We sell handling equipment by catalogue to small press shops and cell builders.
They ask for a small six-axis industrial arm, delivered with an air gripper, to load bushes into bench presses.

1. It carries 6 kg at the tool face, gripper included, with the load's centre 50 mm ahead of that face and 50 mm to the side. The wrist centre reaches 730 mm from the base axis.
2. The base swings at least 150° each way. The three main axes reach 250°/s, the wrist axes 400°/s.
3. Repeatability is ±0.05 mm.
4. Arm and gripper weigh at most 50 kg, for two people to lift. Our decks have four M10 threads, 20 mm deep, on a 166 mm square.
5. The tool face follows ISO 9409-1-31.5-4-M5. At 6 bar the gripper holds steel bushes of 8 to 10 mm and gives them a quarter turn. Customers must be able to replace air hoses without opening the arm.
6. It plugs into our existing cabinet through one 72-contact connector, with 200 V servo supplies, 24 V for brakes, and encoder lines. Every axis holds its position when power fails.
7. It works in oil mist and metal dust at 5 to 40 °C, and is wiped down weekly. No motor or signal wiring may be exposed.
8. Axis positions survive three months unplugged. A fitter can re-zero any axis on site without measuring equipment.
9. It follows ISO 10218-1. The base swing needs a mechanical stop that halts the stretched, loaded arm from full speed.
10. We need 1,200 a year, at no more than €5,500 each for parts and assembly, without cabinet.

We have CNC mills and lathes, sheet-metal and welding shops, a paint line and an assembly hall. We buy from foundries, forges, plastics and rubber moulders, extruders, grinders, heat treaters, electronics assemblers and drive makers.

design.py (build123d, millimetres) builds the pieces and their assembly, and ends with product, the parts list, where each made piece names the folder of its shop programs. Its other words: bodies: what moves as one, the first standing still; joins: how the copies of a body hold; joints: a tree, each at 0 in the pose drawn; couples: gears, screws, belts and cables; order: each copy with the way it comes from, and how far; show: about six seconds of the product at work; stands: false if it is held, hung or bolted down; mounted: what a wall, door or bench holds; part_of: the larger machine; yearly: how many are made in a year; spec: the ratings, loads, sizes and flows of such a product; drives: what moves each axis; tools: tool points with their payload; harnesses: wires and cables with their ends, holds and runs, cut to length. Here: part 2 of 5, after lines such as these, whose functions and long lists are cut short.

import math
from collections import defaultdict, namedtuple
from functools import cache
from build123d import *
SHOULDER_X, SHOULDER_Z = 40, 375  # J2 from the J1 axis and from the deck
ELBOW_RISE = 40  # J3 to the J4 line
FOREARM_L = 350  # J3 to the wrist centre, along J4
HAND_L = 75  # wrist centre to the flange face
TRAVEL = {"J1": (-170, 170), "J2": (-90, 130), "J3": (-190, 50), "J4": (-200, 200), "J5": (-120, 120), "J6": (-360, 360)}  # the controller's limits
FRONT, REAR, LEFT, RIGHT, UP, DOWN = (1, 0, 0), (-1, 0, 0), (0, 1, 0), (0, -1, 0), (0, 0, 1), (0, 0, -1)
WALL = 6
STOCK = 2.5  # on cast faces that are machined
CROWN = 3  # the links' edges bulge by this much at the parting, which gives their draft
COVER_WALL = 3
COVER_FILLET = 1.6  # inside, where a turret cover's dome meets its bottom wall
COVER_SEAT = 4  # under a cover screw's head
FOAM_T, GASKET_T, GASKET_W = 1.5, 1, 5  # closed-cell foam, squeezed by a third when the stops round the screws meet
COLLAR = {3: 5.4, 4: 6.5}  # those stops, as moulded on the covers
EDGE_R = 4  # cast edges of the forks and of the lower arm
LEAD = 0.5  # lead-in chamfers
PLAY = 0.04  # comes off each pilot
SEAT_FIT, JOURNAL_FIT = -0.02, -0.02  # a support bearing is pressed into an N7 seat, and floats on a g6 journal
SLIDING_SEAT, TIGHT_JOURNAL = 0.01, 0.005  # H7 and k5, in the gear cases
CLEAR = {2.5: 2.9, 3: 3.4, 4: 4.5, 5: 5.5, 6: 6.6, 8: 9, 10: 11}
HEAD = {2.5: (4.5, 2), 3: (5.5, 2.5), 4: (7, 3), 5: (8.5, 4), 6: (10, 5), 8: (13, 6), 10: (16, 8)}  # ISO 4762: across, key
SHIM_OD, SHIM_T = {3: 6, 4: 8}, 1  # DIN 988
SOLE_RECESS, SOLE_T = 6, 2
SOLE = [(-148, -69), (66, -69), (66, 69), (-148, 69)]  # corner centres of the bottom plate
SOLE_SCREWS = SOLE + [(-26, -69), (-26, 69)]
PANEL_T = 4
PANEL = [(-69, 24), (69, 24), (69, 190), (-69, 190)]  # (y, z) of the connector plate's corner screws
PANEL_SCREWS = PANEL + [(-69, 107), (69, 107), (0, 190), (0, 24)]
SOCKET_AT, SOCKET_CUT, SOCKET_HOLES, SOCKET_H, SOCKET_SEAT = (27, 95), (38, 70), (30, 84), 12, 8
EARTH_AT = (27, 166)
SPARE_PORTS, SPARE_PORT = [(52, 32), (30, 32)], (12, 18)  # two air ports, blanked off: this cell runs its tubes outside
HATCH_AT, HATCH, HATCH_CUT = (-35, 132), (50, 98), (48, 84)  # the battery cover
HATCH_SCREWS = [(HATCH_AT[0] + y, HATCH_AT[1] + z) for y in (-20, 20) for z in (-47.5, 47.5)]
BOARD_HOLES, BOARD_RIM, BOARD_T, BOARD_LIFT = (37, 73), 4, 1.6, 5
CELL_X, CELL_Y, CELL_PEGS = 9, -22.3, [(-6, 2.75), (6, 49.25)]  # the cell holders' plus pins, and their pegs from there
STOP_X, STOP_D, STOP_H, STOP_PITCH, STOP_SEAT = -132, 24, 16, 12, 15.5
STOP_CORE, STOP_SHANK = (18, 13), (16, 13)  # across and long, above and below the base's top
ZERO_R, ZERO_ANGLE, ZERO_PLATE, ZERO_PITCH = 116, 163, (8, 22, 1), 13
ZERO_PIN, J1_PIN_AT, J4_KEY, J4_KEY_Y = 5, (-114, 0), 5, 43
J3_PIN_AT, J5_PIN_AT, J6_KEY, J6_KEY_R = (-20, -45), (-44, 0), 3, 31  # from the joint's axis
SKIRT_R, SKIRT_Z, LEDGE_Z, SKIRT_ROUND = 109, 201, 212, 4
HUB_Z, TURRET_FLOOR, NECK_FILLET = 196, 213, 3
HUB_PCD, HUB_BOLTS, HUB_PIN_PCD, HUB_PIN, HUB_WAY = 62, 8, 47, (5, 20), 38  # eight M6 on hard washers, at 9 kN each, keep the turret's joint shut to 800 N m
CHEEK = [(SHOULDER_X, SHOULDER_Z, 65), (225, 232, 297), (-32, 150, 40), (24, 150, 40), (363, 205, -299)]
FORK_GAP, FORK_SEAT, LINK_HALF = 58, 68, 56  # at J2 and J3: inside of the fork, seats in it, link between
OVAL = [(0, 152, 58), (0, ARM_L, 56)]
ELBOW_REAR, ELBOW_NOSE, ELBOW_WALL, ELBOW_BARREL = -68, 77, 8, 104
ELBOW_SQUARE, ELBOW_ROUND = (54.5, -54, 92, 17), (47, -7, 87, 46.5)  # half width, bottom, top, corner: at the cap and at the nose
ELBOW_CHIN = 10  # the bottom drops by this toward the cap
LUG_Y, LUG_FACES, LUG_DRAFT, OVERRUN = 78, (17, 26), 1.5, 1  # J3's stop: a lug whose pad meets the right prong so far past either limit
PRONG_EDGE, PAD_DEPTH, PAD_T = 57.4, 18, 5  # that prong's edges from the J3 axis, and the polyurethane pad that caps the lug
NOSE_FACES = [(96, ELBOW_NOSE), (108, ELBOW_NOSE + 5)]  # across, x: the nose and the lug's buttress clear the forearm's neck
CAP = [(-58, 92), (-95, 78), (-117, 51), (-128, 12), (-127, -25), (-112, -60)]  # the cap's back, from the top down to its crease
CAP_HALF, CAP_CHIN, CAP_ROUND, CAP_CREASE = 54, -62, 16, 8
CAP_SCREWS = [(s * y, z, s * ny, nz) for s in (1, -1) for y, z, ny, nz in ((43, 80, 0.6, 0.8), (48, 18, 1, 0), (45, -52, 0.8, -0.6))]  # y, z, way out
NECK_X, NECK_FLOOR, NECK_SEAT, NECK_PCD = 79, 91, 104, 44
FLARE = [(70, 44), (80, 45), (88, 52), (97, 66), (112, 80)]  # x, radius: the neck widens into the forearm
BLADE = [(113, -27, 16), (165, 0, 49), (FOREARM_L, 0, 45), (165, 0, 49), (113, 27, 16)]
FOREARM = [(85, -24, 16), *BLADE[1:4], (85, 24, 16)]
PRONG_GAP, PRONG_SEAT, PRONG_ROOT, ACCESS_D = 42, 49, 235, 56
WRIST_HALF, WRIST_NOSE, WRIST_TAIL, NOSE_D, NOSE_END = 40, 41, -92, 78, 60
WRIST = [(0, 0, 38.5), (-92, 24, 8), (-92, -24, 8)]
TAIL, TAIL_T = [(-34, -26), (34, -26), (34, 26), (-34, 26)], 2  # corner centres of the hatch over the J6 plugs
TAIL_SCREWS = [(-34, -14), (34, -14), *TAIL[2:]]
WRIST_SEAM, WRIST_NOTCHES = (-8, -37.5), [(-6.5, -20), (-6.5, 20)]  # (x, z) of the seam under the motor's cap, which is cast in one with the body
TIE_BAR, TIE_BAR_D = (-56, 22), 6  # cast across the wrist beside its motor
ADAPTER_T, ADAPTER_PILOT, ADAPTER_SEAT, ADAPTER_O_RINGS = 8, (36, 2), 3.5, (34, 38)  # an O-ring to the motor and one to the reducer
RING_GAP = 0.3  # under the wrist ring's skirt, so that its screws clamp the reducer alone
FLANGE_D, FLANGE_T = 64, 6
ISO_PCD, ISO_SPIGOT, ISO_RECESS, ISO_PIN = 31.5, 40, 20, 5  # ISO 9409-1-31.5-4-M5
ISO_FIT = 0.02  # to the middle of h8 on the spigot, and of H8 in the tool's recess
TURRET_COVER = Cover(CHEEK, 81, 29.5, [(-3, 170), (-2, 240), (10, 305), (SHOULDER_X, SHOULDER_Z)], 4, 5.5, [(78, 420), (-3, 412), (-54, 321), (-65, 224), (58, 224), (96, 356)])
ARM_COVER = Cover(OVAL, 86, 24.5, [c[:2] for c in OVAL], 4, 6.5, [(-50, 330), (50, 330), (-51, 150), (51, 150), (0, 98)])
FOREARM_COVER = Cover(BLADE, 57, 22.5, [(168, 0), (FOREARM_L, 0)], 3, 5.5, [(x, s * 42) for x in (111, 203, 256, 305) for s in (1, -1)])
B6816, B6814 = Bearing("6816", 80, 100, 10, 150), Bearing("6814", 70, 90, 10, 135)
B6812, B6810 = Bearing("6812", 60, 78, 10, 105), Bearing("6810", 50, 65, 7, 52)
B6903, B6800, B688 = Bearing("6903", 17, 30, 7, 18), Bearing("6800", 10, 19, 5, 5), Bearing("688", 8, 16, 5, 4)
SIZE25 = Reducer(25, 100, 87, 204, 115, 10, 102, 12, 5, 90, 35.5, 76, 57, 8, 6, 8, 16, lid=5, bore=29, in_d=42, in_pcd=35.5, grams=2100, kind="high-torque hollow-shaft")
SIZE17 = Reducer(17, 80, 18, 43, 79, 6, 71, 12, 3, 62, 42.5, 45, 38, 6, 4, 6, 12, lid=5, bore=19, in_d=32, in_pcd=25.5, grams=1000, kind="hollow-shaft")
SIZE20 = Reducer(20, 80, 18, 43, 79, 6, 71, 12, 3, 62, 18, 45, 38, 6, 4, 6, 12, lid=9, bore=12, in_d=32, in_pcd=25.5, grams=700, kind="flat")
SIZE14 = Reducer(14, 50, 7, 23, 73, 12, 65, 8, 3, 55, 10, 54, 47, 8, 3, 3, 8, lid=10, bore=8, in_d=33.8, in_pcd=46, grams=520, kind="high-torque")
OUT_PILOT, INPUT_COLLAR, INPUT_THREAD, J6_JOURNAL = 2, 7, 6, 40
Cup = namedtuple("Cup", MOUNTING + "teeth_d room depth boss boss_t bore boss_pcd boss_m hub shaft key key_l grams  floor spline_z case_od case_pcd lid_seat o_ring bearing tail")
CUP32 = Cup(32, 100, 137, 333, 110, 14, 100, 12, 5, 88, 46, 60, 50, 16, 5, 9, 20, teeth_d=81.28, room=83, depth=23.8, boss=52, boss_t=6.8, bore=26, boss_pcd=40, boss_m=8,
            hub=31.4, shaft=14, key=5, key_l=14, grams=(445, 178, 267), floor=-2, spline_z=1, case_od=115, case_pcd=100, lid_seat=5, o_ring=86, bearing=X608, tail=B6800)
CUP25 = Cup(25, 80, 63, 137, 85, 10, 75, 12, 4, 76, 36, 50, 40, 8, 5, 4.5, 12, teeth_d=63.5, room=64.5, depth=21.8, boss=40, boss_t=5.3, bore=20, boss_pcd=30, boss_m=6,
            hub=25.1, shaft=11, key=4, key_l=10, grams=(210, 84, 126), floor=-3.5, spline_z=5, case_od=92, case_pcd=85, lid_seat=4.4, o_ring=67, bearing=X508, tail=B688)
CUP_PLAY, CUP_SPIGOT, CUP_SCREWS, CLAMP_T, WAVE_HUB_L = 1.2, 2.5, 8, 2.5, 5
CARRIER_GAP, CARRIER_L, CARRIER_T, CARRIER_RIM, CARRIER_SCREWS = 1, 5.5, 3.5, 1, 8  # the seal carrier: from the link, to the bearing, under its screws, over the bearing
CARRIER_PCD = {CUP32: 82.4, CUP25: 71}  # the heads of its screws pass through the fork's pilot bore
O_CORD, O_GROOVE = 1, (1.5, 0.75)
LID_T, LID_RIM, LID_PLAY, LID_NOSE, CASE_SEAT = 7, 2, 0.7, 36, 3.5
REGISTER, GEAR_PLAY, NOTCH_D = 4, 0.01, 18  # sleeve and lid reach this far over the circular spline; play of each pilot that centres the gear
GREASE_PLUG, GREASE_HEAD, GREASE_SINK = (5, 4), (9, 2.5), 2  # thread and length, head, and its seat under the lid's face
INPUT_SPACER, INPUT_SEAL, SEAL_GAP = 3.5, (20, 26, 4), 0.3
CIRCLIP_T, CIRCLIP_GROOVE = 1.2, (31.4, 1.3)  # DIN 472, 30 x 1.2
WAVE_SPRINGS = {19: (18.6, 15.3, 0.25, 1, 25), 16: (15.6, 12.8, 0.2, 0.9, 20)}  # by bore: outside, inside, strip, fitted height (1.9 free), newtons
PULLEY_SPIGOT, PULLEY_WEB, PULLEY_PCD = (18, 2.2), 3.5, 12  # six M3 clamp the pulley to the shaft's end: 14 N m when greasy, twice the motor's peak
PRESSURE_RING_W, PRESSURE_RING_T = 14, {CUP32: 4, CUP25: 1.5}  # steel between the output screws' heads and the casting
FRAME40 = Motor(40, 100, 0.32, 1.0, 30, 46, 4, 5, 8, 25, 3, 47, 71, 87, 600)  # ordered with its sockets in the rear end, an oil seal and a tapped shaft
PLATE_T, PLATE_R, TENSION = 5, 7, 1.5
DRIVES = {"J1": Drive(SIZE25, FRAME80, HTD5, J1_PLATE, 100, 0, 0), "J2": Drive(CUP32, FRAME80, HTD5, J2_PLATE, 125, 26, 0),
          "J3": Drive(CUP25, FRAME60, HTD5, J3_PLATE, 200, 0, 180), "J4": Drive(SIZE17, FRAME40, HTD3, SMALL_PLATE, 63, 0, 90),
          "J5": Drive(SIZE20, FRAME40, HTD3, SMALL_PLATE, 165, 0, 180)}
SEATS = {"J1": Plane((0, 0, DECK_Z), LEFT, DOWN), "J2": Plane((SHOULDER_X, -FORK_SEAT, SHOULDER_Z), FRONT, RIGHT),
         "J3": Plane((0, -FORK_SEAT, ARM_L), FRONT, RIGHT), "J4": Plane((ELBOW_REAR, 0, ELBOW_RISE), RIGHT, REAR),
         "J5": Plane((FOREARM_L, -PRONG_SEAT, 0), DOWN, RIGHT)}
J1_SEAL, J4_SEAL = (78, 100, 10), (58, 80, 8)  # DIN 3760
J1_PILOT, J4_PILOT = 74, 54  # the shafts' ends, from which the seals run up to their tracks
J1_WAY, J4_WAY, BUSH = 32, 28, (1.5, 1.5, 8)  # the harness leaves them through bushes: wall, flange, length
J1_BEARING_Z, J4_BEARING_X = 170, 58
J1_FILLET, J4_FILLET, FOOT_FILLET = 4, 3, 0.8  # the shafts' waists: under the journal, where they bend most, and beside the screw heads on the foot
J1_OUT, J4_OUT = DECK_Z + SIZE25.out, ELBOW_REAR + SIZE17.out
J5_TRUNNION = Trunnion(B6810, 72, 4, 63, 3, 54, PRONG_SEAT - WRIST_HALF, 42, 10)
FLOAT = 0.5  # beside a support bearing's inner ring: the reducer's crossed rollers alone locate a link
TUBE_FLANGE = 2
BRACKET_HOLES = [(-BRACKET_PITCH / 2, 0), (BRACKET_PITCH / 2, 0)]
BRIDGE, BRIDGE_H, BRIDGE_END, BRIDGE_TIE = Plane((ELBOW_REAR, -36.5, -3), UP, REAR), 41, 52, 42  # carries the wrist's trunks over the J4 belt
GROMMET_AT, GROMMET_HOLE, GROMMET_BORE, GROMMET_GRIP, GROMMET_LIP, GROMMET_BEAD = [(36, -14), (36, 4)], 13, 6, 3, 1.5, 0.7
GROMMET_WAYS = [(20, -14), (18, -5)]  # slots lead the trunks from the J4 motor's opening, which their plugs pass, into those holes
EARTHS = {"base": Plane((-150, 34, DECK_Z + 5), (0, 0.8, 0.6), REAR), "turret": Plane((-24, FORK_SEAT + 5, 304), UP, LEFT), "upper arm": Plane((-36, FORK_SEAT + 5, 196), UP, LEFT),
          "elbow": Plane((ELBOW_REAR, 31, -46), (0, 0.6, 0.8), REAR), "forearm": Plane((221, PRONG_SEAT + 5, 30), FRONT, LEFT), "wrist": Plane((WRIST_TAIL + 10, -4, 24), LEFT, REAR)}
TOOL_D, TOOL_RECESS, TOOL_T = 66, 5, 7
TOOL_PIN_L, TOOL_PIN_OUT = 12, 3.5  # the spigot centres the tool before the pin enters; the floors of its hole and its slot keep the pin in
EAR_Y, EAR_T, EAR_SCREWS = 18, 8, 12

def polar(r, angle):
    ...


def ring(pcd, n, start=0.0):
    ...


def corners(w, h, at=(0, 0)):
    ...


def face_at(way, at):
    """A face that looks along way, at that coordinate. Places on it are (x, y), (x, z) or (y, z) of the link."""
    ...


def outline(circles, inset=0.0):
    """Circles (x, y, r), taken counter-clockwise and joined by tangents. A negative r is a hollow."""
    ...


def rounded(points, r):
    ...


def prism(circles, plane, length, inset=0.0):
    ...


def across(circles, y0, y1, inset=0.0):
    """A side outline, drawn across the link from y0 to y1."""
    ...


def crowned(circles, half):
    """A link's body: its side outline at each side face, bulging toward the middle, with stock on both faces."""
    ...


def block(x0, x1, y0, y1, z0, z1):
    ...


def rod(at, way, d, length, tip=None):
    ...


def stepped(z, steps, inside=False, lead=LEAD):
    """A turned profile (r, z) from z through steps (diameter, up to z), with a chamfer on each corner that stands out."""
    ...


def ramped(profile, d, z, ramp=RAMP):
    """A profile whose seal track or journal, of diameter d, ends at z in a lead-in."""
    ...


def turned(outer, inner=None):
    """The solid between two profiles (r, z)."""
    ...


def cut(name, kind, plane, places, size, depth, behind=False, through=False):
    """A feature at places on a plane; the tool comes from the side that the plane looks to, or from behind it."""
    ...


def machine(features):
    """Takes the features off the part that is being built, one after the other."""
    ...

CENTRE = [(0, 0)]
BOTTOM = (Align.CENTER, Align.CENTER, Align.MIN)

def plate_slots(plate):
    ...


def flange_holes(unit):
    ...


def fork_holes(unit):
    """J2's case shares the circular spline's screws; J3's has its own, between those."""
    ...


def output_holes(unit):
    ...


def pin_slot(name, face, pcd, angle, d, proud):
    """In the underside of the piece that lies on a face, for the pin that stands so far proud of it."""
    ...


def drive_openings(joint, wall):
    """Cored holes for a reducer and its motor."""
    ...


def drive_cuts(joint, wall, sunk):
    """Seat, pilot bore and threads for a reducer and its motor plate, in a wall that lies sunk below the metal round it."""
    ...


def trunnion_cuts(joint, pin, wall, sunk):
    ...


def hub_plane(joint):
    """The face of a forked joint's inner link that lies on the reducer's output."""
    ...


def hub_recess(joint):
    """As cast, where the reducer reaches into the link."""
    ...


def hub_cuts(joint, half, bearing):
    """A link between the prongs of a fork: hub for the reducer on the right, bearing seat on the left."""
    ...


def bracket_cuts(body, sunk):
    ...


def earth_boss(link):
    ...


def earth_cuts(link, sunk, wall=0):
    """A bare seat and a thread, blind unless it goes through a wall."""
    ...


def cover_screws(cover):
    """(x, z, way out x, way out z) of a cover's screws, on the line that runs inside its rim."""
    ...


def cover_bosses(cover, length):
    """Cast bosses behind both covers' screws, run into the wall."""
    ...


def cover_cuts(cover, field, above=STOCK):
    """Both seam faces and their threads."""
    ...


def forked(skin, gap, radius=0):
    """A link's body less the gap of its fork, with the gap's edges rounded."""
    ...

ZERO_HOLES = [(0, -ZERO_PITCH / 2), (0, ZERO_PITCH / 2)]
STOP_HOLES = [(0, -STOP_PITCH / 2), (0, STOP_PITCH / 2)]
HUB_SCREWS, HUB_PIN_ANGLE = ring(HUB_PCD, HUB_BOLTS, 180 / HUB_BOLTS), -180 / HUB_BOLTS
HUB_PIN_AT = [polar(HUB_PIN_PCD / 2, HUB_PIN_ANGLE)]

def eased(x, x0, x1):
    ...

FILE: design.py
def elbow_loft(inset):
    """From the cap's rounded square to the round nose. Top and bottom fall away from the parting."""
    sections = []
    for x in range(ELBOW_REAR - 7, ELBOW_NOSE + 9, 10):
        half, z0, z1, r = [a + (b - a) * eased(x, 0, ELBOW_NOSE + 3) for a, b in zip(ELBOW_SQUARE, ELBOW_ROUND)]
        z0 -= ELBOW_CHIN * (1 - eased(x, ELBOW_REAR - 30, 30))
        half, high, r = half - inset, (z1 - z0) / 2 - inset, r - inset
        line = outline(rounded(corners(2 * (half - r), 2 * (high - r)), r))
        start = line.param_at_point((half, 0, 0))
        points = [line.position_at((start + k / 48) % 1) for k in range(48)]
        points = [(x, p.X, (z0 + z1) / 2 + p.Y * (1 - 0.03 * (math.hypot(p.X, 5) - 5) / high)) for p in points]
        sections.append(Wire([Edge.make_spline(points, periodic=True, parameters=list(range(49)))]))
    return Solid.make_loft(sections)


# The stop lug's two faces lie along the prong's front and rear edge as these stand at the ends of J3's travel.
LUG_NORMALS = TRAVEL["J3"][1] + OVERRUN, TRAVEL["J3"][0] - OVERRUN + 180
LUG_R, PAD_Y = 2, 66
LUG_APEX = Vector(polar((PRONG_EDGE + PAD_T + LUG_R) / math.cos(math.radians(LUG_NORMALS[0] - LUG_NORMALS[1]) / 2), sum(LUG_NORMALS) / 2))
LUG_LOW, LUG_HIGH = LUG_APEX + Vector(polar(LUG_FACES[0], LUG_NORMALS[0] - 90)), LUG_APEX + Vector(polar(LUG_FACES[1], LUG_NORMALS[1] + 90))
LUG = rounded([(LUG_APEX.X, LUG_APEX.Y), (LUG_LOW.X, LUG_LOW.Y), (LUG_LOW.X, LUG_HIGH.Y), (LUG_HIGH.X, LUG_HIGH.Y)], LUG_R)
PAD_SCREWS = [(79, 27), (80, 44)]


def drafted(rim, y0, y1, grow=0.0):
    """A side outline on the elbow's right, from y0 out to y1, with the lug's draft."""
    slope = math.tan(math.radians(LUG_DRAFT))
    return Solid.make_loft([face_at(RIGHT, -y) * outline(rim, slope * (y - PAD_Y) - grow) for y in (y0, y1)], ruled=True)


def stop_lug():
    """The lug, on a buttress that passes under the prong."""
    buttress = rounded([(55, LUG_LOW.Y + 8), (LUG_LOW.X - 2.5, LUG_LOW.Y), (LUG_LOW.X - 2.5, LUG_HIGH.Y), (55, LUG_HIGH.Y - 2)], 5)
    return [drafted(buttress, 0, LINK_HALF - 0.5), drafted(LUG, LINK_HALF - 2, LUG_Y)]


@cache
def elbow_skin():
    with BuildPart() as elbow:
        add(elbow_loft(0))
        add(stop_lug())
        add(Rot(90, 0, 0) * Rot(0, 0, 90) * turned([(ELBOW_BARREL / 2 - 1.5, -LINK_HALF - STOCK), (ELBOW_BARREL / 2, 0), (ELBOW_BARREL / 2 - 1.5, LINK_HALF + STOCK)]))
        add(hub_recess("J3"), mode=Mode.SUBTRACT)
    return elbow.part


@cache
def elbow_room():
    """Everything inside."""
    with BuildPart() as room:
        add(elbow_loft(WALL))
        add(block(ELBOW_REAR + ELBOW_WALL, J4_BEARING_X - 5, -70, 70, -80, 110), mode=Mode.INTERSECT)
        add(rod((0, hub_plane("J3").origin.Y + CUP25.hub_t + STOCK, 0), RIGHT, CUP25.body + 8, 28, CUP25.body + 24), mode=Mode.SUBTRACT)
        add(rod((0, LINK_HALF - B6812.w - 3, 0), LEFT, B6812.od + 10, 12), mode=Mode.SUBTRACT)
        add([prism([(y, z, 6), (y + 9 * ny, z + 9 * nz, 9)], face_at(FRONT, ELBOW_REAR), 15) for y, z, ny, nz in CAP_SCREWS], mode=Mode.SUBTRACT)
        add(drive_openings("J4", ELBOW_WALL))
        add(rod((ELBOW_REAR + ELBOW_WALL, 0, ELBOW_RISE), FRONT, SIZE17.body + 3, SIZE17.out - ELBOW_WALL - 1))
        add(rod((J4_OUT - 5, 0, ELBOW_RISE), FRONT, SIZE17.out_d + 10, 75))  # the J4 shaft's way in
        add(rod((40, 0, ELBOW_RISE), FRONT, B6812.od - 10, 52))
        add(rod((0, 30, 0), LEFT, B6812.od - 10, LINK_HALF + STOCK - 29))
    return room.part


GROMMET_FACE = face_at(FRONT, ELBOW_REAR + ELBOW_WALL - GROMMET_GRIP)


def elbow_cuts():
    rear, nose, axis = face_at(FRONT, ELBOW_REAR), face_at(FRONT, ELBOW_NOSE), [(0, ELBOW_RISE)]
    seal = J4_SEAL[2] + 0.5
    return [*[cut("side face", "face", face_at(RIGHT, s * LINK_HALF), corners(86, 96), 8, STOCK, behind=s > 0) for s in (-1, 1)],
            *hub_cuts("J3", LINK_HALF, B6812),
            cut("stop pad screws", "tap", face_at(RIGHT, -LUG_Y), PAD_SCREWS, 4, 8),
            cut("holes for tube clips", "drill", face_at(RIGHT, LINK_HALF), [polar(62, a) for a in (115, 143, 157)], 5, 5, behind=True),
            cut("J3 zeroing hole", "ream", face_at(RIGHT, LINK_HALF), [J3_PIN_AT], ZERO_PIN, 6, behind=True),
            cut("J4 zeroing slot", "slot", face_at(RIGHT, J4_KEY_Y), [(ELBOW_NOSE + x, ELBOW_RISE) for x in (4, -6)], J4_KEY, 5, behind=True),
            cut("cap face", "face", rear, corners(104, 150, (0, 14)), 8, 8, behind=True), *drive_cuts("J4", ELBOW_WALL, 0),
            cut("cable bridge screws", "tap", BRIDGE, BRACKET_HOLES, 3, 5.5), cut("cap screws", "tap", rear, [s[:2] for s in CAP_SCREWS], 4, 8.7, behind=True),
            cut("seats of the grommets", "spot", GROMMET_FACE, GROMMET_AT, GROMMET_HOLE + 2 * GROMMET_LIP + 0.5, ELBOW_WALL - GROMMET_GRIP, behind=True),
            cut("grommets", "drill", GROMMET_FACE, GROMMET_AT, GROMMET_HOLE, GROMMET_GRIP, behind=True, through=True), *earth_cuts("elbow", 0, ELBOW_WALL),
            *[cut("way into a grommet's hole", "slot", rear.offset(ELBOW_WALL + 0.5), ends, GROMMET_BORE, ELBOW_WALL + 0.5, behind=True) for ends in zip(GROMMET_WAYS, GROMMET_AT)],
            *[cut("nose", "pocket", face_at(FRONT, x), axis, d, ELBOW_NOSE + 12 - x) for d, x in NOSE_FACES],
            cut("J4 seal", "bore", nose.offset(-seal), axis, J4_SEAL[1], seal),
            cut("J4 bearing", "bore", face_at(FRONT, J4_BEARING_X), axis, B6812.od + SEAT_FIT, ELBOW_NOSE - seal - J4_BEARING_X),
            cut("J4 bearing shoulder", "pocket", face_at(FRONT, J4_BEARING_X - 6), axis, B6812.od - 5, 6)]


def make_elbow_housing():
    with BuildPart() as elbow:
        add(elbow_skin())
        add(elbow_room(), mode=Mode.SUBTRACT)
        machine(elbow_cuts())
    return elbow.part


# ================================================================ forearm
@cache
def forearm_skin():
    with BuildPart() as forearm:
        with BuildSketch(Plane.XY):
            with BuildLine():
                flare = Spline(FLARE)
                Polyline(flare @ 1, (420, 120), (420, 0), (FLARE[0][0], 0), flare @ 0)
            make_face()
        revolve(axis=Axis.X)
        add(crowned(FOREARM, FOREARM_COVER.seam), mode=Mode.INTERSECT)
    return forked(forearm.part, prong_gap(), EDGE_R)


def prong_gap():
    return prism(rounded([(PRONG_ROOT + 6, 6 - PRONG_GAP), (420, 6 - PRONG_GAP), (420, PRONG_GAP - 6), (PRONG_ROOT + 6, PRONG_GAP - 6)], 6), face_at(UP, -70), 140)


@cache
def forearm_room():
    """Everything inside."""
    side, outer = FOREARM_COVER.seam + STOCK + 1, PRONG_SEAT + STOCK
    with BuildPart() as room:
        add(across(BLADE, -side, side, WALL - 1.5))
        add(block(60, NECK_SEAT + 2, -70, 70, -70, 70), mode=Mode.SUBTRACT)
        add(block(PRONG_ROOT - WALL, 420, -outer, outer, -70, 70), mode=Mode.SUBTRACT)
        add([block(60, PRONG_ROOT, -outer, -PRONG_GAP, -70, 70), block(212, PRONG_ROOT, PRONG_GAP, outer, -70, 70)], mode=Mode.SUBTRACT)
        add([*cover_bosses(FOREARM_COVER, 11), earth_boss("forearm")], mode=Mode.SUBTRACT)
        add(drive_openings("J5", PRONG_SEAT - PRONG_GAP))
        add(rod((FOREARM_L, PRONG_GAP - 1, 0), LEFT, J5_TRUNNION.pilot - 2 * STOCK, 14))
        add(rod((PRONG_ROOT - WALL - 1, 0, 0), FRONT, ACCESS_D, WALL + 2))  # the driver's way to the neck screws
        add(Rot(0, 90, 0) * turned([(d / 2 - STOCK, x) for d, x in ((J4_PILOT, 68), (J4_PILOT, NECK_FLOOR - STOCK), (J4_WAY, NECK_FLOOR - STOCK), (J4_WAY, NECK_SEAT + 4))]))
    return room.part


def forearm_cuts():
    wall, floor, seam = PRONG_SEAT - PRONG_GAP, face_at(FRONT, NECK_FLOOR), FOREARM_COVER.seam
    return [*cover_cuts(FOREARM_COVER, corners(300, 90, (243, 0))), *drive_cuts("J5", wall, seam - PRONG_SEAT),
            *trunnion_cuts("J5", J5_TRUNNION, wall, STOCK), *bracket_cuts("forearm", STOCK), *earth_cuts("forearm", STOCK),
            cut("J5 zeroing hole", "ream", face_at(RIGHT, PRONG_SEAT + STOCK), [(FOREARM_L + J5_PIN_AT[0], J5_PIN_AT[1])], ZERO_PIN, wall + STOCK, behind=True, through=True),
            cut("J4 zeroing slot", "slot", face_at(RIGHT, J4_KEY_Y), [(NECK_X + x, 0) for x in (-9, 3)], J4_KEY, 6, behind=True),
            cut("seat of the neck screws", "pad", face_at(RIGHT, -28), corners(4, 46, (NECK_SEAT + 10.5, 0)), 8.5, seam + 28, behind=True),
            cut("neck", "face", face_at(FRONT, NECK_X), corners(84, 84), 8, 10, behind=True),
            cut("pilot for the J4 shaft", "bore", floor, CENTRE, J4_PILOT, NECK_FLOOR - NECK_X, behind=True),
            cut("cable way", "pocket", face_at(FRONT, NECK_SEAT + 1), CENTRE, J4_WAY, NECK_SEAT + 1 - NECK_FLOOR, behind=True),
            cut("neck screws", "drill", floor, ring(NECK_PCD, 6), CLEAR[5], NECK_SEAT - NECK_FLOOR, behind=True, through=True)]


def make_forearm():
    with BuildPart() as forearm:
        add(forearm_skin())
        add(forearm_room(), mode=Mode.SUBTRACT)
        machine(forearm_cuts())
    return forearm.part


# ================================================================ wrist body
@cache
def wrist_skin():
    with BuildPart() as wrist:
        add(crowned(WRIST, WRIST_HALF))
        add(Rot(0, 90, 0) * Rot(0, 0, 90) * turned([(WRIST[0][2] + CROWN - 0.2, 0), (NOSE_D / 2, WRIST_NOSE), (NOSE_D / 2, WRIST_NOSE + 6)]))  # the nose runs out of the body's crown
        add(hub_recess("J5"), mode=Mode.SUBTRACT)
    return wrist.part


@cache
def wrist_room():
    """Everything inside."""
    hub, earth = hub_plane("J5").origin.Y + SIZE20.hub_t + 1, EARTHS["wrist"].origin
    with BuildPart() as room:
        add(prism(rounded([(hub + 12, -15), (15, -15), (15, 15), (hub + 12, 15)], 12), face_at(FRONT, -60), 60 + WRIST_NOSE - 12))
        add(rod((10, 0, 0), FRONT, SIZE14.body - 2 * STOCK - 4, WRIST_NOSE - 2))
        add(prism(rounded(corners(42, 30), 14), face_at(FRONT, WRIST_TAIL - 12), -WRIST_TAIL + 12 - 38))
        add(rod((0, 20, 0), LEFT, B6810.od - 10, WRIST_HALF + STOCK - 19))
        add(across([(-45, 0, 17), (-10, 0, 17)], 20, WRIST_HALF - B6810.w - 3))  # way for the J6 leads
        add(rod((J5_PIN_AT[0], WRIST_HALF - 9, J5_PIN_AT[1]), LEFT, 14, 9, 20), mode=Mode.SUBTRACT)
        add(rod((*TIE_BAR, -35), UP, TIE_BAR_D, 70), mode=Mode.SUBTRACT)
        add([prism([(y, z, 4), (1.2 * y, z, 7)], face_at(FRONT, WRIST_TAIL - 12), 22) for y, z in TAIL_SCREWS[:2]], mode=Mode.SUBTRACT)
        add(prism([(earth.Y, earth.Z, 5), (earth.Y, earth.Z + 8, 7)], face_at(FRONT, earth.X), 13), mode=Mode.SUBTRACT)
    return room.part


def wrist_cuts():
    nose, tail, deep = face_at(FRONT, WRIST_NOSE), face_at(FRONT, WRIST_TAIL), SIZE14.lid + ADAPTER_T + 0.5
    return [*[cut("side face", "face", face_at(RIGHT, s * WRIST_HALF), corners(136, 70, (-31, 0)), 8, STOCK, behind=s > 0) for s in (-1, 1)],
            *hub_cuts("J5", WRIST_HALF, B6810),
            cut("nose", "face", nose, corners(72, 72), 8, 7),
            cut("J5 zeroing hole", "ream", face_at(RIGHT, WRIST_HALF), [J5_PIN_AT], ZERO_PIN, 5, behind=True),
            cut("pilot for the J6 reducer", "bore", nose.offset(-deep), CENTRE, SIZE14.body, deep), *earth_cuts("wrist", 0),
            cut("J6 reducer screws", "tap", nose, flange_holes(SIZE14), 3, 10),
            cut("seam", "slot", face_at(UP, WRIST_SEAM[1]), [(WRIST_SEAM[0], s * (WRIST_HALF + 1)) for s in (-1, 1)], 1.5, CROWN + 1, behind=True),
            cut("notches in the seam", "spot", face_at(UP, WRIST_SEAM[1]), WRIST_NOTCHES, 3, CROWN + 1, behind=True),
            cut("tail", "face", tail, corners(74, 64), 8, 12, behind=True),
            cut("tail cover screws", "tap", tail, TAIL_SCREWS, 3, 6.5, behind=True)]


def make_wrist_body():
    with BuildPart() as wrist:
        add(wrist_skin())
        add(wrist_room(), mode=Mode.SUBTRACT)
        machine(wrist_cuts())
    return wrist.part


# ================================================================ moulded covers and their gaskets
def dome(cover, fullness, wall=0.0):
    """Contours that draw in from the rim toward the ridge. fullness(point): 2 is an ellipse, more is squarer."""
    line, ridge = outline(cover.rim, 0.3 + wall), Edge.make_spline([Vector(p) for p in cover.ridge])
    start = line.param_at_point(line.closest_points(Vertex(0, 0, 0))[0])
    rim = [line.position_at((start + k / 64) % 1) for k in range(64)]
    crest = [ridge.closest_points(Vertex(*p))[0] for p in rim]
    contours = []
    for level in (1 - (1 - k / 13) ** 2.2 for k in range(14)):
        z = Vector(0, 0, level * (cover.height - wall) - (1 - level) * 0.5 * wall)
        left = [0.08 + (0.92 - 0.02 * level) * (1 - level ** fullness(p)) ** (1 / fullness(p)) for p in rim]
        contours.append(Wire([Edge.make_spline([c + (p - c) * f + z for p, c, f in zip(rim, crest, left)], periodic=True, parameters=list(range(65)))]))
    return Solid.make_loft(contours)


def scallops(screws, m, z0, z1, wall=0.0):
    """Drafted recesses that run from the screw seats out through the rim; with wall, the bosses behind them."""
    r = HEAD[m][0] / 2 + 0.8 + wall
    slots = [[(x, y, r), (x + 12 * nx, y + 12 * ny, r + 0.5)] for x, y, nx, ny in screws]
    return [Solid.make_loft([face_at(UP, z) * outline(slot, (COVER_SEAT - z) * 0.02) for z in (z0, z1)], ruled=True) for slot in slots]


def shell(outer, inner, screws, m, height):
    """The outside of a cover with the collars that it stops on, and the room under it."""
    with BuildPart() as outside:
        add(outer)
        add(scallops(screws, m, COVER_SEAT, height + 2), mode=Mode.SUBTRACT)
        add([rod((x, y, 0), UP, CLEAR[m], COVER_SEAT + 1, CLEAR[m] + 0.2) for x, y, *_ in screws], mode=Mode.SUBTRACT)
        with BuildSketch(), Locations([s[:2] for s in screws]):
            Circle(COLLAR[m] / 2)
            Circle(CLEAR[m] / 2, mode=Mode.SUBTRACT)
        extrude(amount=-GASKET_T)
    with BuildPart() as room:
        add(inner)
        add(scallops(screws, m, -3, height + 2, COVER_WALL - 0.5), mode=Mode.SUBTRACT)
    return outside.part, room.part


def above_ledge(inset):
    y = LEDGE_Z + 0.4 + inset
    return Solid.extrude(Face(Wire.make_polygon([(-150, y - 0.1, -5), (-150, 500, -5), (-150, 500, 45), (-150, y + 0.9, 45)])), (300, 0, 0))


def turret_cover_shell():
    def fullness(p):  # follows the skirt at the bottom, and fills out toward the shoulder
        return 1.7 + 0.8 * math.tanh(max(p.Y - 205, 0) / 60)

    outer, inner = [dome(TURRET_COVER, fullness, wall) & above_ledge(wall) for wall in (0, COVER_WALL)]
    with BuildPart() as hollow:
        add(inner)
        fillet([e for e in hollow.faces().sort_by(Axis.Y)[0].edges() if e.center().Z > 0], COVER_FILLET)
    outside, room = shell(outer, hollow.part, cover_screws(TURRET_COVER), TURRET_COVER.m, TURRET_COVER.height)
    return outside, room + rod((SHOULDER_X, SHOULDER_Z, -GASKET_T), UP, CUP32.od + 1.2, 2.6)  # the bosses clear J2's circular spline


def arm_cover_shell():
    return shell(*[dome(ARM_COVER, lambda p: 2.5, wall) for wall in (0, COVER_WALL)], cover_screws(ARM_COVER), ARM_COVER.m, ARM_COVER.height)


def forearm_cover_shell():
    def fullness(p):  # runs out flat toward the neck
        return 1.9 + 1.1 * eased(p.X, 95, 190)

    return shell(*[dome(FOREARM_COVER, fullness, wall) for wall in (0, COVER_WALL)], cover_screws(FOREARM_COVER), FOREARM_COVER.m, FOREARM_COVER.height)


def cap_body(wall):
    """The elbow cap on its seam: x across, y up, z rearward."""
    seam, half = ELBOW_REAR - GASKET_T, CAP_HALF - wall
    back = Edge.make_spline([Vector(z, seam - x) for x, z in CAP])
    points = [back.position_at(k / 8) + back.tangent_at(k / 8).rotate(Axis.Z, 90) * wall for k in range(9)]
    points[-1] -= back.tangent_at(1) * 0.55 * wall
    with BuildPart() as cap:
        with BuildSketch(Plane.YZ):
            with BuildLine():
                Spline(points)
                Polyline(points[-1], (CAP_CHIN + wall, points[0].Y), points[0])
            make_face()
        extrude(amount=60, both=True)
        with BuildSketch(Plane.XZ):
            Polygon((-half - 2, -20), (half + 2, -20), (half - 8, 80), (8 - half, 80), align=None)
        extrude(amount=120, both=True, mode=Mode.INTERSECT)
        fillet([e for e in cap.edges() if abs(e.center().X) > 40 and e.center().Z > 0], CAP_ROUND - wall)
        fillet([e for e in cap.edges() if e.bounding_box().min.Z > 15 and e.bounding_box().max.Y < -40], CAP_CREASE - wall)
        split(bisect_by=face_at(UP, -wall / 3))
    return cap.part


def elbow_cap_shell():
    return shell(cap_body(0), cap_body(COVER_WALL), CAP_SCREWS, 4, 62)


def moulding(outside, room):
    with BuildPart() as cover:
        add(outside)
        add(room, mode=Mode.SUBTRACT)
    return cover.part


@cache
def make_right_turret_cover():
    return moulding(*turret_cover_shell())


def make_left_turret_cover():
    with BuildPart() as cover:
        add(make_right_turret_cover())
        mirror(about=Plane.YZ, mode=Mode.REPLACE)
    return cover.part


def make_arm_cover():
    return moulding(*arm_cover_shell())


def make_forearm_cover():
    return moulding(*forearm_cover_shell())

def make_elbow_cap():
    return moulding(*elbow_cap_shell())


def stop_buffer_shell():
    with BuildPart() as outside:
        Cone(STOP_D / 2, STOP_D / 2 - 0.2, STOP_H, align=BOTTOM)
        fillet(outside.edges().sort_by(Axis.Z)[-1], 1)
        add([rod((x, y, STOP_SEAT), UP, 6, STOP_H, 6.6) for x, y in STOP_HOLES], mode=Mode.SUBTRACT)
        add([rod((x, y, STOP_CORE[1]), UP, 3.2, STOP_H, 3.8) for x, y in STOP_HOLES], mode=Mode.SUBTRACT)
    return outside.part, rod((0, 0, 0), UP, STOP_CORE[0] + 0.3, STOP_CORE[1], STOP_CORE[0])


def make_stop_buffer():
    return moulding(*stop_buffer_shell())


PAD_MOUTH = face_at(RIGHT, PAD_DEPTH - LUG_Y)


def stop_pad_shell():
    """Each face has 300 square millimetres or more: under 10 MPa at J3's peak torque."""
    with BuildPart() as outside:
        add(PAD_MOUTH.to_local_coords(drafted(LUG, LUG_Y - PAD_DEPTH, LUG_Y + PAD_T, PAD_T)))
        fillet(outside.edges().group_by(Axis.Z)[-1], 3)
        add([rod((x, y, PAD_DEPTH), UP, 4.3, PAD_T, CLEAR[4]) for x, y in PAD_SCREWS], mode=Mode.SUBTRACT)
    return outside.part, PAD_MOUTH.to_local_coords(drafted(LUG, LUG_Y - PAD_DEPTH, LUG_Y))


def make_stop_pad():
    return moulding(*stop_pad_shell())


def gasket(rim, screws, m, cut_at=None):
    """A band inside a rim, with an eye at each screw."""
    with BuildPart() as seal:
        with BuildSketch():
            outer, inner = [Face(outline(rim, inset)) for inset in (0.2, GASKET_W - 0.5)]
            if cut_at:
                outer, inner = [f & Pos(0, cut_at + w + 200) * Face.make_rect(400, 400) for f, w in ((outer, 0), (inner, GASKET_W))]
            add(outer)
            add(inner.cut(*[Face(outline([(x, y, m + 2), (x + 9 * nx, y + 9 * ny, m + 3)])) for x, y, nx, ny in screws]), mode=Mode.SUBTRACT)
            with Locations([s[:2] for s in screws]):
                Circle(COLLAR[m] / 2, mode=Mode.SUBTRACT)
        extrude(amount=FOAM_T)
    return seal.part


def make_turret_gasket():
    with BuildPart() as seal:
        add(gasket(CHEEK, cover_screws(TURRET_COVER), 4, LEDGE_Z + 0.6))
        with Locations((SHOULDER_X, SHOULDER_Z)):
            Hole(CUP32.od / 2 + 0.2)
    return seal.part


def make_arm_gasket():
    return gasket(OVAL, cover_screws(ARM_COVER), 4)


def make_forearm_gasket():
    return gasket(BLADE, cover_screws(FOREARM_COVER), 3)


def make_cap_gasket():
    return gasket(rounded(corners(2 * (CAP_HALF - CAP_ROUND), 119, (0, 14)), CAP_ROUND), CAP_SCREWS, 4)


# ================================================================ turned pieces
# outer and inner profile, the holes and grooves that the mill adds, and (corner, radius) for the fillets at a waist's lower and upper end
Turned = namedtuple("Turned", "outer inner cuts fillets", defaults=[()])


def lathed(piece):
    with BuildPart() as part:
        with BuildSketch(Plane.XZ) as profile:
            with BuildLine():
                Polyline(*piece.outer, *piece.inner[::-1], close=True)
            make_face()
            for corner, radius in piece.fillets:
                fillet(profile.vertices().sort_by_distance(corner)[0], radius)
        revolve(axis=Axis.Z)
        machine(piece.cuts)
    return part.part


def tube_sizes(unit):
    """Flange, outside and bore of the tube that lines a reducer."""
    return unit.bore + 11, unit.bore - 1.5, unit.bore - 4.5


def output_shaft(unit, bearing, track, pilot, journal, length, waist_d, waist_fillet, bore, screws, m):
    """A stepped hollow shaft on a reducer's output. Its own screws are reached through holes in the journal; track: the seal's diameter, and where its lead-in starts."""
    foot, head, collar = unit.hub_t, HEAD[unit.out_m][0], journal - FLOAT
    steps = [(unit.out_d + 6, foot), (waist_d, journal - foot), (bearing.d + 5, collar), (bearing.d + JOURNAL_FIT, journal + bearing.w), track, (pilot - PLAY, length)]
    outer = ramped(stepped(-OUT_PILOT, steps), *steps[3], ((steps[3][0] - track[0]) / 2, 1))
    outer = ramped(outer, *track, ((track[0] - pilot + PLAY) / 2, 5.5))
    inner = stepped(-OUT_PILOT, [(unit.out_d, 0), (tube_sizes(unit)[0], TUBE_FLANGE), (bore, length)], inside=True)
    top, fillets = face_at(UP, length), [((waist_d / 2, foot), FOOT_FILLET), ((waist_d / 2, journal - foot), waist_fillet)]
    return Turned(outer, inner, [cut("output screws", "drill", Plane.XY, output_holes(unit), CLEAR[unit.out_m], foot, behind=True, through=True),
                                 cut("way for the driver", "drill", top, output_holes(unit), head + 1, length - journal + foot + waist_fillet, through=True),
                                 cut("link screws", "tap", top, screws, m, 13.5)], fillets)


J1_SHAFT = output_shaft(SIZE25, B6816, (J1_SEAL[0], HUB_Z - OUT_PILOT - LEAD - J1_OUT), J1_PILOT, J1_BEARING_Z - J1_OUT, HUB_Z - J1_OUT, 44, J1_FILLET, J1_WAY, HUB_SCREWS, 6)
J1_SHAFT.cuts.append(cut("dowel", "ream", face_at(UP, HUB_Z - J1_OUT), HUB_PIN_AT, HUB_PIN[0], HUB_PIN[1] / 2 + 1))
J4_SHAFT = output_shaft(SIZE17, B6812, (J4_SEAL[0], NECK_X - LEAD - J4_OUT), J4_PILOT, J4_BEARING_X - J4_OUT, NECK_FLOOR - J4_OUT, 29, J4_FILLET, 18, ring(NECK_PCD, 6, 30), 5)


def make_j1_shaft():
    return lathed(J1_SHAFT)


def make_j4_shaft():
    return lathed(J4_SHAFT)


def pulley_start(unit):
    """From a reducer's seat to the near face of its pulley."""
    return unit.flange + (unit.spline_z + LID_T if isinstance(unit, Cup) else unit.lid) + 1


def cable_tube(drive):
    """Keeps the harness off the spinning input shaft. Its flange is trapped under the output shaft."""
    unit = drive.reducer
    flange, d, bore = tube_sizes(unit)
    end = -(unit.out + pulley_start(unit) + drive.belt.width + 5)
    return Turned(stepped(end, [(d, 0), (flange - 0.1, TUBE_FLANGE)], lead=0.3), stepped(end, [(bore, TUBE_FLANGE)], inside=True), [])


def make_cable_tube(joint):
    return lathed(cable_tube(DRIVES[joint]))


def trunnion(pin):
    """Hollow pin on the cable side of a fork."""
    end = -pin.reach - pin.bearing.w
    outer = stepped(end, [(pin.bearing.d + JOURNAL_FIT, FLOAT - pin.reach), (pin.pilot - PLAY, 0), (pin.od, pin.flange)])
    return Turned(outer, stepped(end, [(pin.bore, pin.flange)], inside=True, lead=2),
                  [cut("screws", "drill", face_at(UP, pin.flange), ring(pin.pcd, 6), CLEAR[pin.m], pin.flange, through=True)])


def make_trunnion(pin):
    return lathed(trunnion(pin))


def cup_floor(cup):
    """The flexspline's output face."""
    return cup.spline_z - cup.depth


def spline_top(cup):
    return cup.spline_z + cup.flange


def wave_end(cup):
    """The wave generator's hub looks into the cup, and ends here."""
    return cup.spline_z - WAVE_HUB_L


def tail_z(cup):
    return wave_end(cup) - SHIM_T - cup.tail.w


def carrier_z(cup):
    return OUT_PILOT + CARRIER_GAP - cup.out


def roller_z(cup):
    return carrier_z(cup) + CARRIER_L


def sleeve_end(cup):
    return roller_z(cup) + CARRIER_RIM + O_GROOVE[1]


def input_bearing_z(cup):
    return spline_top(cup) + INPUT_SPACER


def nose_top(cup):
    return input_bearing_z(cup) + B6903.w + SEAL_GAP + INPUT_SEAL[2]


def pulley_seat(cup):
    """Where the input shaft's spigot for the pulley starts and ends."""
    return nose_top(cup) + 0.5, nose_top(cup) + 0.5 + PULLEY_SPIGOT[1]


def output_seal(cup):
    return cup.bearing.d + 5, cup.bearing.od - 3, 5


def cup_holes(cup):
    return ring(cup.boss_pcd, CUP_SCREWS, 180 / cup.out_n)


def cup_screw(cup):
    return 2 * cup.boss_m + 4


def carrier_holes(cup):
    return ring(CARRIER_PCD[cup], CARRIER_SCREWS)


def lid_holes(cup):
    """At J2 every other screw holds the lid; the rest pass under the belt, and bear on the circular spline itself."""
    return flange_holes(cup)[::2 if cup is CUP32 else 1]


def spline_holes(cup):
    return [at for at in flange_holes(cup) if at not in lid_holes(cup)]


def o_ring_groove(d, z, side):
    width, depth = O_GROOVE
    return cut("O-ring groove", "groove", face_at(UP, z - side * depth), [(d / 2 + O_CORD - width / 2, 0)], width, depth, behind=side < 0)


def notches(joint, r, out):
    """Centres of the notches that clear the cover's screw bosses in a rim of radius r; they lie so far out from the screws."""
    seat, cover = SEATS[joint].origin, {"J2": TURRET_COVER, "J3": ARM_COVER}[joint]
    centres = [(x - seat.X + out * nx, y - seat.Z + out * ny) for x, y, nx, ny in cover_screws(cover)]
    return [at for at in centres if math.hypot(*at) < r + NOTCH_D / 2]


def reducer_sleeve(cup):
    """Reaches through the fork's wall round the cup. It carries the crossed-roller bearing and centres the circular spline, so both halves of the gear run on its axis."""
    bearing, end, top, rim = cup.bearing, sleeve_end(cup), face_at(UP, cup.spline_z), cup.spline_z + REGISTER
    bores = [(bearing.od + SLIDING_SEAT, roller_z(cup) + bearing.w), (bearing.od - 4, cup_floor(cup) - CUP_PLAY), (cup.room, cup.spline_z), (cup.od + GEAR_PLAY, rim)]
    cuts = [o_ring_groove(cup.o_ring, cup.spline_z, 1), cut("seal carrier screws", "tap", face_at(UP, end), carrier_holes(cup), 2.5, 4.6, behind=True)]
    if cup is CUP32:
        cuts += [cut("screws", "drill", top, flange_holes(cup), CLEAR[cup.m], cup.spline_z - cup.floor, through=True),
                 *[cut("notch", "pocket", face_at(UP, cup.floor - 0.3), [at], NOTCH_D, rim - cup.floor + 0.3) for at in notches("J2", cup.case_od / 2, 3.7)]]
    else:
        heads = face_at(UP, cup.floor + CASE_SEAT)
        cuts += [cut("screw heads", "spot", heads, fork_holes(cup), HEAD[cup.m][0] + 1.5, rim - heads.origin.Z),
                 cut("fork screws", "drill", heads, fork_holes(cup), CLEAR[cup.m], CASE_SEAT, through=True), cut("lid screws", "tap", top, flange_holes(cup), cup.m, 6.7)]
    outer = stepped(end, [(cup.body - PLAY, cup.floor), (cup.case_od, rim)], lead=0.3)
    return Turned(outer, stepped(end, bores, inside=True, lead=0.3), cuts)


def seal_carrier(cup):
    """Clamps the bearing's outer ring, which stands proud of the sleeve, and holds the output seal."""
    od, top = output_seal(cup)[1], roller_z(cup) + CARRIER_RIM
    outer = stepped(carrier_z(cup), [(od + 3, top - CARRIER_T), (cup.body - 0.2, top)], lead=0.3)
    inner = stepped(carrier_z(cup), [(od, roller_z(cup)), (cup.bearing.od + PLAY, top)], inside=True, lead=0.3)
    return Turned(outer, inner, [cut("screws", "drill", face_at(UP, top), carrier_holes(cup), CLEAR[2.5], CARRIER_T, through=True)])


def seal_ring(cup):
    """Pressed onto the hub against the bearing's inner ring; the output seal runs on it."""
    d, z = output_seal(cup)[0], OUT_PILOT + 0.1 - cup.out
    return Turned(ramped(stepped(z, [(d, roller_z(cup))], lead=0.3), d, z), stepped(z, [(cup.bearing.d - 0.05, roller_z(cup))], inside=True, lead=0.3), [])


def output_hub(cup):
    """Solid, with blind threads: it closes the grease room between the cup's boss and the link."""
    floor, d = cup_floor(cup), cup.bearing.d + TIGHT_JOURNAL
    steps = [(cup.out_d - PLAY, OUT_PILOT - cup.out), (d, roller_z(cup) + cup.bearing.w), (cup.bearing.d + 5, floor - CUP_PLAY), (cup.boss, floor), (cup.bore - GEAR_PLAY, floor + CUP_SPIGOT)]
    outer = ramped(stepped(-cup.out, steps, lead=0.3), d, OUT_PILOT - cup.out, ((PLAY + TIGHT_JOURNAL) / 2, LEAD))
    return Turned(outer, [(0, -cup.out), (0, floor + CUP_SPIGOT)],
                  [cut("cup screws", "tap", face_at(UP, floor), cup_holes(cup), cup.boss_m, cup_screw(cup) - cup.boss_t - CLAMP_T + 2),
                   cut("link screws", "tap", face_at(UP, -cup.out), output_holes(cup), cup.out_m, out_thread(cup), behind=True)])


def clamp_ring(cup):
    """Spreads the screws' force over the cup's boss. The input shaft's tail bearing slides in it, on a wave spring."""
    seat, top = cup_floor(cup) + cup.boss_t, wave_end(cup) - SHIM_T
    outer = stepped(seat - CUP_SPIGOT, [(cup.bore - PLAY / 2, seat), (cup.boss, seat + CLAMP_T), (cup.boss_pcd - HEAD[cup.boss_m][0] - 0.8, top)], lead=0.3)
    inner = stepped(seat - CUP_SPIGOT, [(cup.tail.od - 4, tail_z(cup) - WAVE_SPRINGS[cup.tail.od][3]), (cup.tail.od + SLIDING_SEAT, top)], inside=True, lead=0.3)
    return Turned(outer, inner, [cut("cup screws", "drill", face_at(UP, seat + CLAMP_T), cup_holes(cup), CLEAR[cup.boss_m], CLAMP_T, through=True)])


def grease_holes(cup):
    return ring(cup.room - 5.5, 2, 75)


def reducer_lid(joint):
    """Centred on the circular spline, with the input's fixed bearing, circlip and seal in its nose, and notches for the cover's screw bosses."""
    cup = DRIVES[joint].reducer
    z, r, bore, ring_z = spline_top(cup), cup.od / 2 + LID_RIM, B6903.od + SLIDING_SEAT, input_bearing_z(cup)
    inner = stepped(z - REGISTER, [(cup.od + GEAR_PLAY, z), (cup.room, z + LID_PLAY), (bore, ring_z + B6903.w), (INPUT_SEAL[1], nose_top(cup))], inside=True, lead=0.3)
    k, (d, width) = inner.index((bore / 2, ring_z + B6903.w)), CIRCLIP_GROOVE
    inner[k:k] = [(bore / 2, ring_z - width), (d / 2, ring_z - width), (d / 2, ring_z), (bore / 2, ring_z)]
    top, heads, ports = face_at(UP, z + LID_T), face_at(UP, z + cup.lid_seat), face_at(UP, z + LID_T - GREASE_SINK)
    cuts = [o_ring_groove(cup.o_ring, z, -1), cut("screw heads", "spot", heads, lid_holes(cup), HEAD[cup.m][0] + 0.5, LID_T - cup.lid_seat),
            cut("screws", "drill", heads, lid_holes(cup), CLEAR[cup.m], cup.lid_seat, through=True),
            cut("room for the other heads", "drill", top, spline_holes(cup), HEAD[cup.m][0] + 0.7, LID_T, through=True),
            cut("seats of the grease plugs", "spot", ports, grease_holes(cup), GREASE_HEAD[0] + 0.5, GREASE_SINK),
            cut("grease ports", "tap", ports, grease_holes(cup), GREASE_PLUG[0], LID_T - GREASE_SINK - LID_PLAY, through=True),
            *[cut("notch", "pocket", face_at(UP, z + LID_T + 0.3), [at], NOTCH_D, LID_T + REGISTER + 0.3, behind=True) for at in notches(joint, r, 1.7)]]
    return Turned(stepped(z - REGISTER, [(2 * r, z + LID_T), (LID_NOSE, nose_top(cup))]), inner, [c for c in cuts if c.spots])


def make_reducer_sleeve(cup):
    return lathed(reducer_sleeve(cup))


def make_seal_carrier(cup):
    return lathed(seal_carrier(cup))


def make_seal_ring(cup):
    return lathed(seal_ring(cup))


def make_output_hub(cup):
    return lathed(output_hub(cup))


def make_clamp_ring(cup):
    return lathed(clamp_ring(cup))


def make_reducer_lid(joint):
    return lathed(reducer_lid(joint))


PULLEY_HOLES = ring(PULLEY_PCD, 6)


def input_shaft(cup):
    """Tail journal with a shoulder for its bearing's spacer, keyed seat of the wave generator, journal, hardened seal track, and spigot and threads for the pulley."""
    shoulder, end = pulley_seat(cup)
    spigot = PULLEY_SPIGOT[0] - GEAR_PLAY
    steps = [(cup.tail.d + TIGHT_JOURNAL, wave_end(cup)), (cup.shaft - GEAR_PLAY, spline_top(cup) + LEAD), (B6903.d + TIGHT_JOURNAL, input_bearing_z(cup) + B6903.w),
             (INPUT_SEAL[0], shoulder), (spigot, end)]
    outer = ramped(stepped(tail_z(cup), steps, lead=0.25), steps[2][0], steps[1][1], (1, 1))
    return Turned(ramped(outer, INPUT_SEAL[0], shoulder, ((INPUT_SEAL[0] - spigot) / 2, 2.5)), [(0, tail_z(cup)), (0, end)],
                  [cut("keyway", "slot", keyway(cup), [(s * (cup.key_l - cup.key) / 2, 0) for s in (1, -1)], cup.key, 0.6 * cup.key + 0.2),
                   cut("pulley screws", "tap", face_at(UP, end), PULLEY_HOLES, 3, INPUT_THREAD)])


def keyway(cup):
    """The floor under the wave generator's key, x along the shaft."""
    return Plane((key_top(cup) - cup.key, 0, (wave_end(cup) + spline_top(cup)) / 2), UP, FRONT)


def make_input_shaft(cup):
    return lathed(input_shaft(cup))


def motor_holes(motor):
    return ring(motor.pcd, 2 if motor is FRAME40 else 4, 45)


# Carries the J6 motor, and with its two O-rings and the motor's oil seal closes the reducer's grease room
ADAPTER_HOLES = ring(SIZE14.in_pcd, 4)
J6_ADAPTER = Turned(stepped(-ADAPTER_T, [(SIZE14.body - 0.5, 0), (ADAPTER_PILOT[0] - PLAY, ADAPTER_PILOT[1])]), stepped(-ADAPTER_T, [(FRAME40.pilot, ADAPTER_PILOT[1])], inside=True),
                    [cut("screw heads", "spot", face_at(UP, -ADAPTER_SEAT), ADAPTER_HOLES, 6, ADAPTER_T - ADAPTER_SEAT, behind=True),
                     cut("reducer screws", "drill", face_at(UP, -ADAPTER_SEAT), ADAPTER_HOLES, CLEAR[3], ADAPTER_SEAT, behind=True, through=True),
                     cut("motor screws", "tap", face_at(UP, -ADAPTER_T), motor_holes(FRAME40), 4, ADAPTER_T, behind=True, through=True),
                     o_ring_groove(ADAPTER_O_RINGS[0], -ADAPTER_T, -1), o_ring_groove(ADAPTER_O_RINGS[1], 0, 1)])
NOSE_L, NOSE_SEAT = NOSE_END - WRIST_NOSE, 16
WRIST_RING = Turned(stepped(RING_GAP, [(NOSE_D, NOSE_L - 2)])[:-2] + [(NOSE_D / 2, NOSE_L - 2), (NOSE_D / 2 - 1.5, NOSE_L)],
                    stepped(RING_GAP, [(SIZE14.od, SIZE14.flange), (SIZE14.out_d + 2, NOSE_L)], inside=True),
                    [cut("screw heads", "spot", face_at(UP, NOSE_SEAT), flange_holes(SIZE14), 6, NOSE_L - NOSE_SEAT),
                     cut("screws", "drill", face_at(UP, NOSE_SEAT), flange_holes(SIZE14), CLEAR[3], 4, through=True),
                     cut("J6 zeroing slot", "slot", face_at(UP, NOSE_L - 3), [(-NOSE_D / 2 - J6_KEY, 0), (-J6_KEY_R, 0)], J6_KEY, 3)])
FLANGE_L = HAND_L - WRIST_NOSE - SIZE14.flange - SIZE14.out
FLANGE_SEAT = SIZE14.hub_t - FLANGE_L
ISO_SCREWS, ISO_PIN_AT = ring(ISO_PCD, 4, 45), [(ISO_PCD / 2, 0)]
TOOL_FLANGE = Turned(stepped(-FLANGE_L - OUT_PILOT, [(FLANGE_D, FLANGE_T - FLANGE_L), (ISO_SPIGOT - ISO_FIT, 0)]),
                     stepped(-FLANGE_L - OUT_PILOT, [(SIZE14.out_d, -FLANGE_L), (ISO_RECESS, 0)], inside=True),
                     [cut("screw heads", "spot", face_at(UP, FLANGE_SEAT), output_holes(SIZE14), 6, 3),
                      cut("output screws", "drill", face_at(UP, FLANGE_SEAT), output_holes(SIZE14), CLEAR[3], 3, through=True),
                      cut("tool screws", "tap", Plane.XY, ISO_SCREWS, 5, FLANGE_L, through=True),
                      cut("tool pin", "ream", Plane.XY, ISO_PIN_AT, ISO_PIN, TOOL_PIN_L - TOOL_PIN_OUT),
                      cut("J6 zeroing slot", "slot", face_at(UP, -FLANGE_L - OUT_PILOT - 0.2), [(FLANGE_D / 2 + J6_KEY, 0), (J6_KEY_R, 0)], J6_KEY, FLANGE_T + OUT_PILOT + 0.2)])
EAR_HOLES = [(s * EAR_SCREWS, EAR_Y + EAR_T / 2) for s in (-1, 1)]
TOOL_SEAT, EAR_SEAT = 2, 3
TOOL_ADAPTER = Turned(stepped(-TOOL_RECESS, [(TOOL_D, TOOL_T)]), stepped(-TOOL_RECESS, [(ISO_SPIGOT + ISO_FIT, 0), (16, TOOL_T)], inside=True),
                      [cut("screw heads", "spot", face_at(UP, TOOL_SEAT), ISO_SCREWS, 9.5, TOOL_T - TOOL_SEAT),
                       cut("flange screws", "drill", face_at(UP, TOOL_SEAT), ISO_SCREWS, CLEAR[5], TOOL_SEAT, through=True),
                       pin_slot("tool pin's slot", Plane.XY, ISO_PCD, 0, ISO_PIN, TOOL_PIN_OUT),
                       cut("plate screw heads", "spot", face_at(UP, EAR_SEAT), EAR_HOLES, 7.5, EAR_SEAT + TOOL_RECESS, behind=True),
                       cut("plate screws", "drill", face_at(UP, TOOL_T), EAR_HOLES, CLEAR[4], TOOL_T - EAR_SEAT, through=True)])
STOP_BLOCK = Turned(stepped(-STOP_SHANK[1], [(STOP_SHANK[0] + 0.03, 0), STOP_CORE]), [(0, -STOP_SHANK[1]), (0, STOP_CORE[1])],  # s6 in an H7 bore
                    [cut("buffer screws", "tap", face_at(UP, STOP_CORE[1]), STOP_HOLES, 3, 7)])


def make_stop_block():
    return lathed(STOP_BLOCK)


def make_j6_adapter():
    return lathed(J6_ADAPTER)


def make_wrist_ring():
    return lathed(WRIST_RING)


def make_tool_flange():
    return lathed(TOOL_FLANGE)


def make_tool_adapter():
    return lathed(TOOL_ADAPTER)


# ================================================================ plates and brackets
def make_motor_plate(joint):
    plate, motor = DRIVES[joint].plate, DRIVES[joint].motor
    with BuildPart() as part:
        with BuildSketch():
            add(Face(outline(rounded(plate.corners, PLATE_R))))
            Circle(motor.pilot / 2 + 0.15, mode=Mode.SUBTRACT)
            with Locations(motor_holes(motor)):
                Circle(motor.m / 2, mode=Mode.SUBTRACT)
            with Locations(plate_slots(plate)):
                SlotCenterToCenter(2 * TENSION, PLATE_T, rotation=90, mode=Mode.SUBTRACT)
        extrude(amount=PLATE_T)
    return part.part


def panel(points, r, t, holes, windows=()):
    """A flat piece round corner centres, with holes (places, diameter) and windows (size, centre)."""
    with BuildPart() as part:
        with BuildSketch():
            add(Face(outline(rounded(points, r))))
            for places, d in holes:
                with Locations(places):
                    Circle(d / 2, mode=Mode.SUBTRACT)
            for size, at in windows:
                with Locations(at):
                    RectangleRounded(*size, 3, mode=Mode.SUBTRACT)
        extrude(amount=t)
    return part.part


def make_pressure_ring(cup):
    with BuildPart() as part:
        add(make_ring(cup.out_pcd - PRESSURE_RING_W, cup.out_pcd + PRESSURE_RING_W, PRESSURE_RING_T[cup]))
        with Locations(output_holes(cup)):
            Hole(CLEAR[cup.out_m] / 2)
    return part.part


def make_bottom_plate():
    return panel(SOLE, 6, SOLE_T, [(SOLE_SCREWS, CLEAR[4])])


def make_bottom_gasket():
    return panel(SOLE, 6.5, FOAM_T, [(SOLE_SCREWS, SHIM_OD[4])], [((201, 125), (-41, 0))])


def make_connector_plate():
    return panel(PANEL, 7, PANEL_T, [(PANEL_SCREWS, CLEAR[4]), (corners(*SOCKET_HOLES, SOCKET_AT) + [EARTH_AT], 4), (HATCH_SCREWS, 3), (SPARE_PORTS, 5)],
                 [(SOCKET_CUT, SOCKET_AT), (HATCH_CUT, HATCH_AT)])


def make_connector_gasket():
    return panel(PANEL, 7, FOAM_T, [(PANEL_SCREWS, SHIM_OD[4])], [((125, 153), (0, 107))])


def make_battery_cover():
    return panel(corners(*HATCH, HATCH_AT), 4, PANEL_T, [(HATCH_SCREWS, CLEAR[3]), (corners(*BOARD_HOLES, HATCH_AT), 3)])


def make_battery_gasket():
    return panel(corners(*HATCH, HATCH_AT), 4, FOAM_T, [(HATCH_SCREWS, SHIM_OD[3])], [(HATCH_CUT, HATCH_AT)])


def make_tail_cover():
    return panel(TAIL, 5, TAIL_T, [(TAIL_SCREWS, CLEAR[3])])


def make_tail_gasket():
    return panel(TAIL, 5, FOAM_T, [(TAIL_SCREWS, SHIM_OD[3])], [((56, 46), (0, 0))])


def make_battery_board():
    pegs = [(side * CELL_X + x, CELL_Y + y) for side in (-1, 1) for x, y in CELL_PEGS]
    return panel(corners(*BOARD_HOLES), BOARD_RIM, BOARD_T, [(corners(*BOARD_HOLES), 3.2), (pegs, 2.65)])


def make_zero_plate():
    w, h, t = ZERO_PLATE
    with BuildPart() as part:
        add(panel(corners(w - 2, h - 2), 1, t, [(ZERO_HOLES, CLEAR[3])]))
        with BuildSketch():  # the mark that J1 is read by, and a tick at each degree
            Polygon((-w / 2, -0.6), (2 - w / 2, 0), (-w / 2, 0.6), align=None)
            with GridLocations(0, math.radians(ZERO_R), 1, 5):
                Polygon((-w / 2, -0.4), (1 - w / 2, 0), (-w / 2, 0.4), align=None)
        extrude(amount=t, mode=Mode.SUBTRACT)
    return part.part
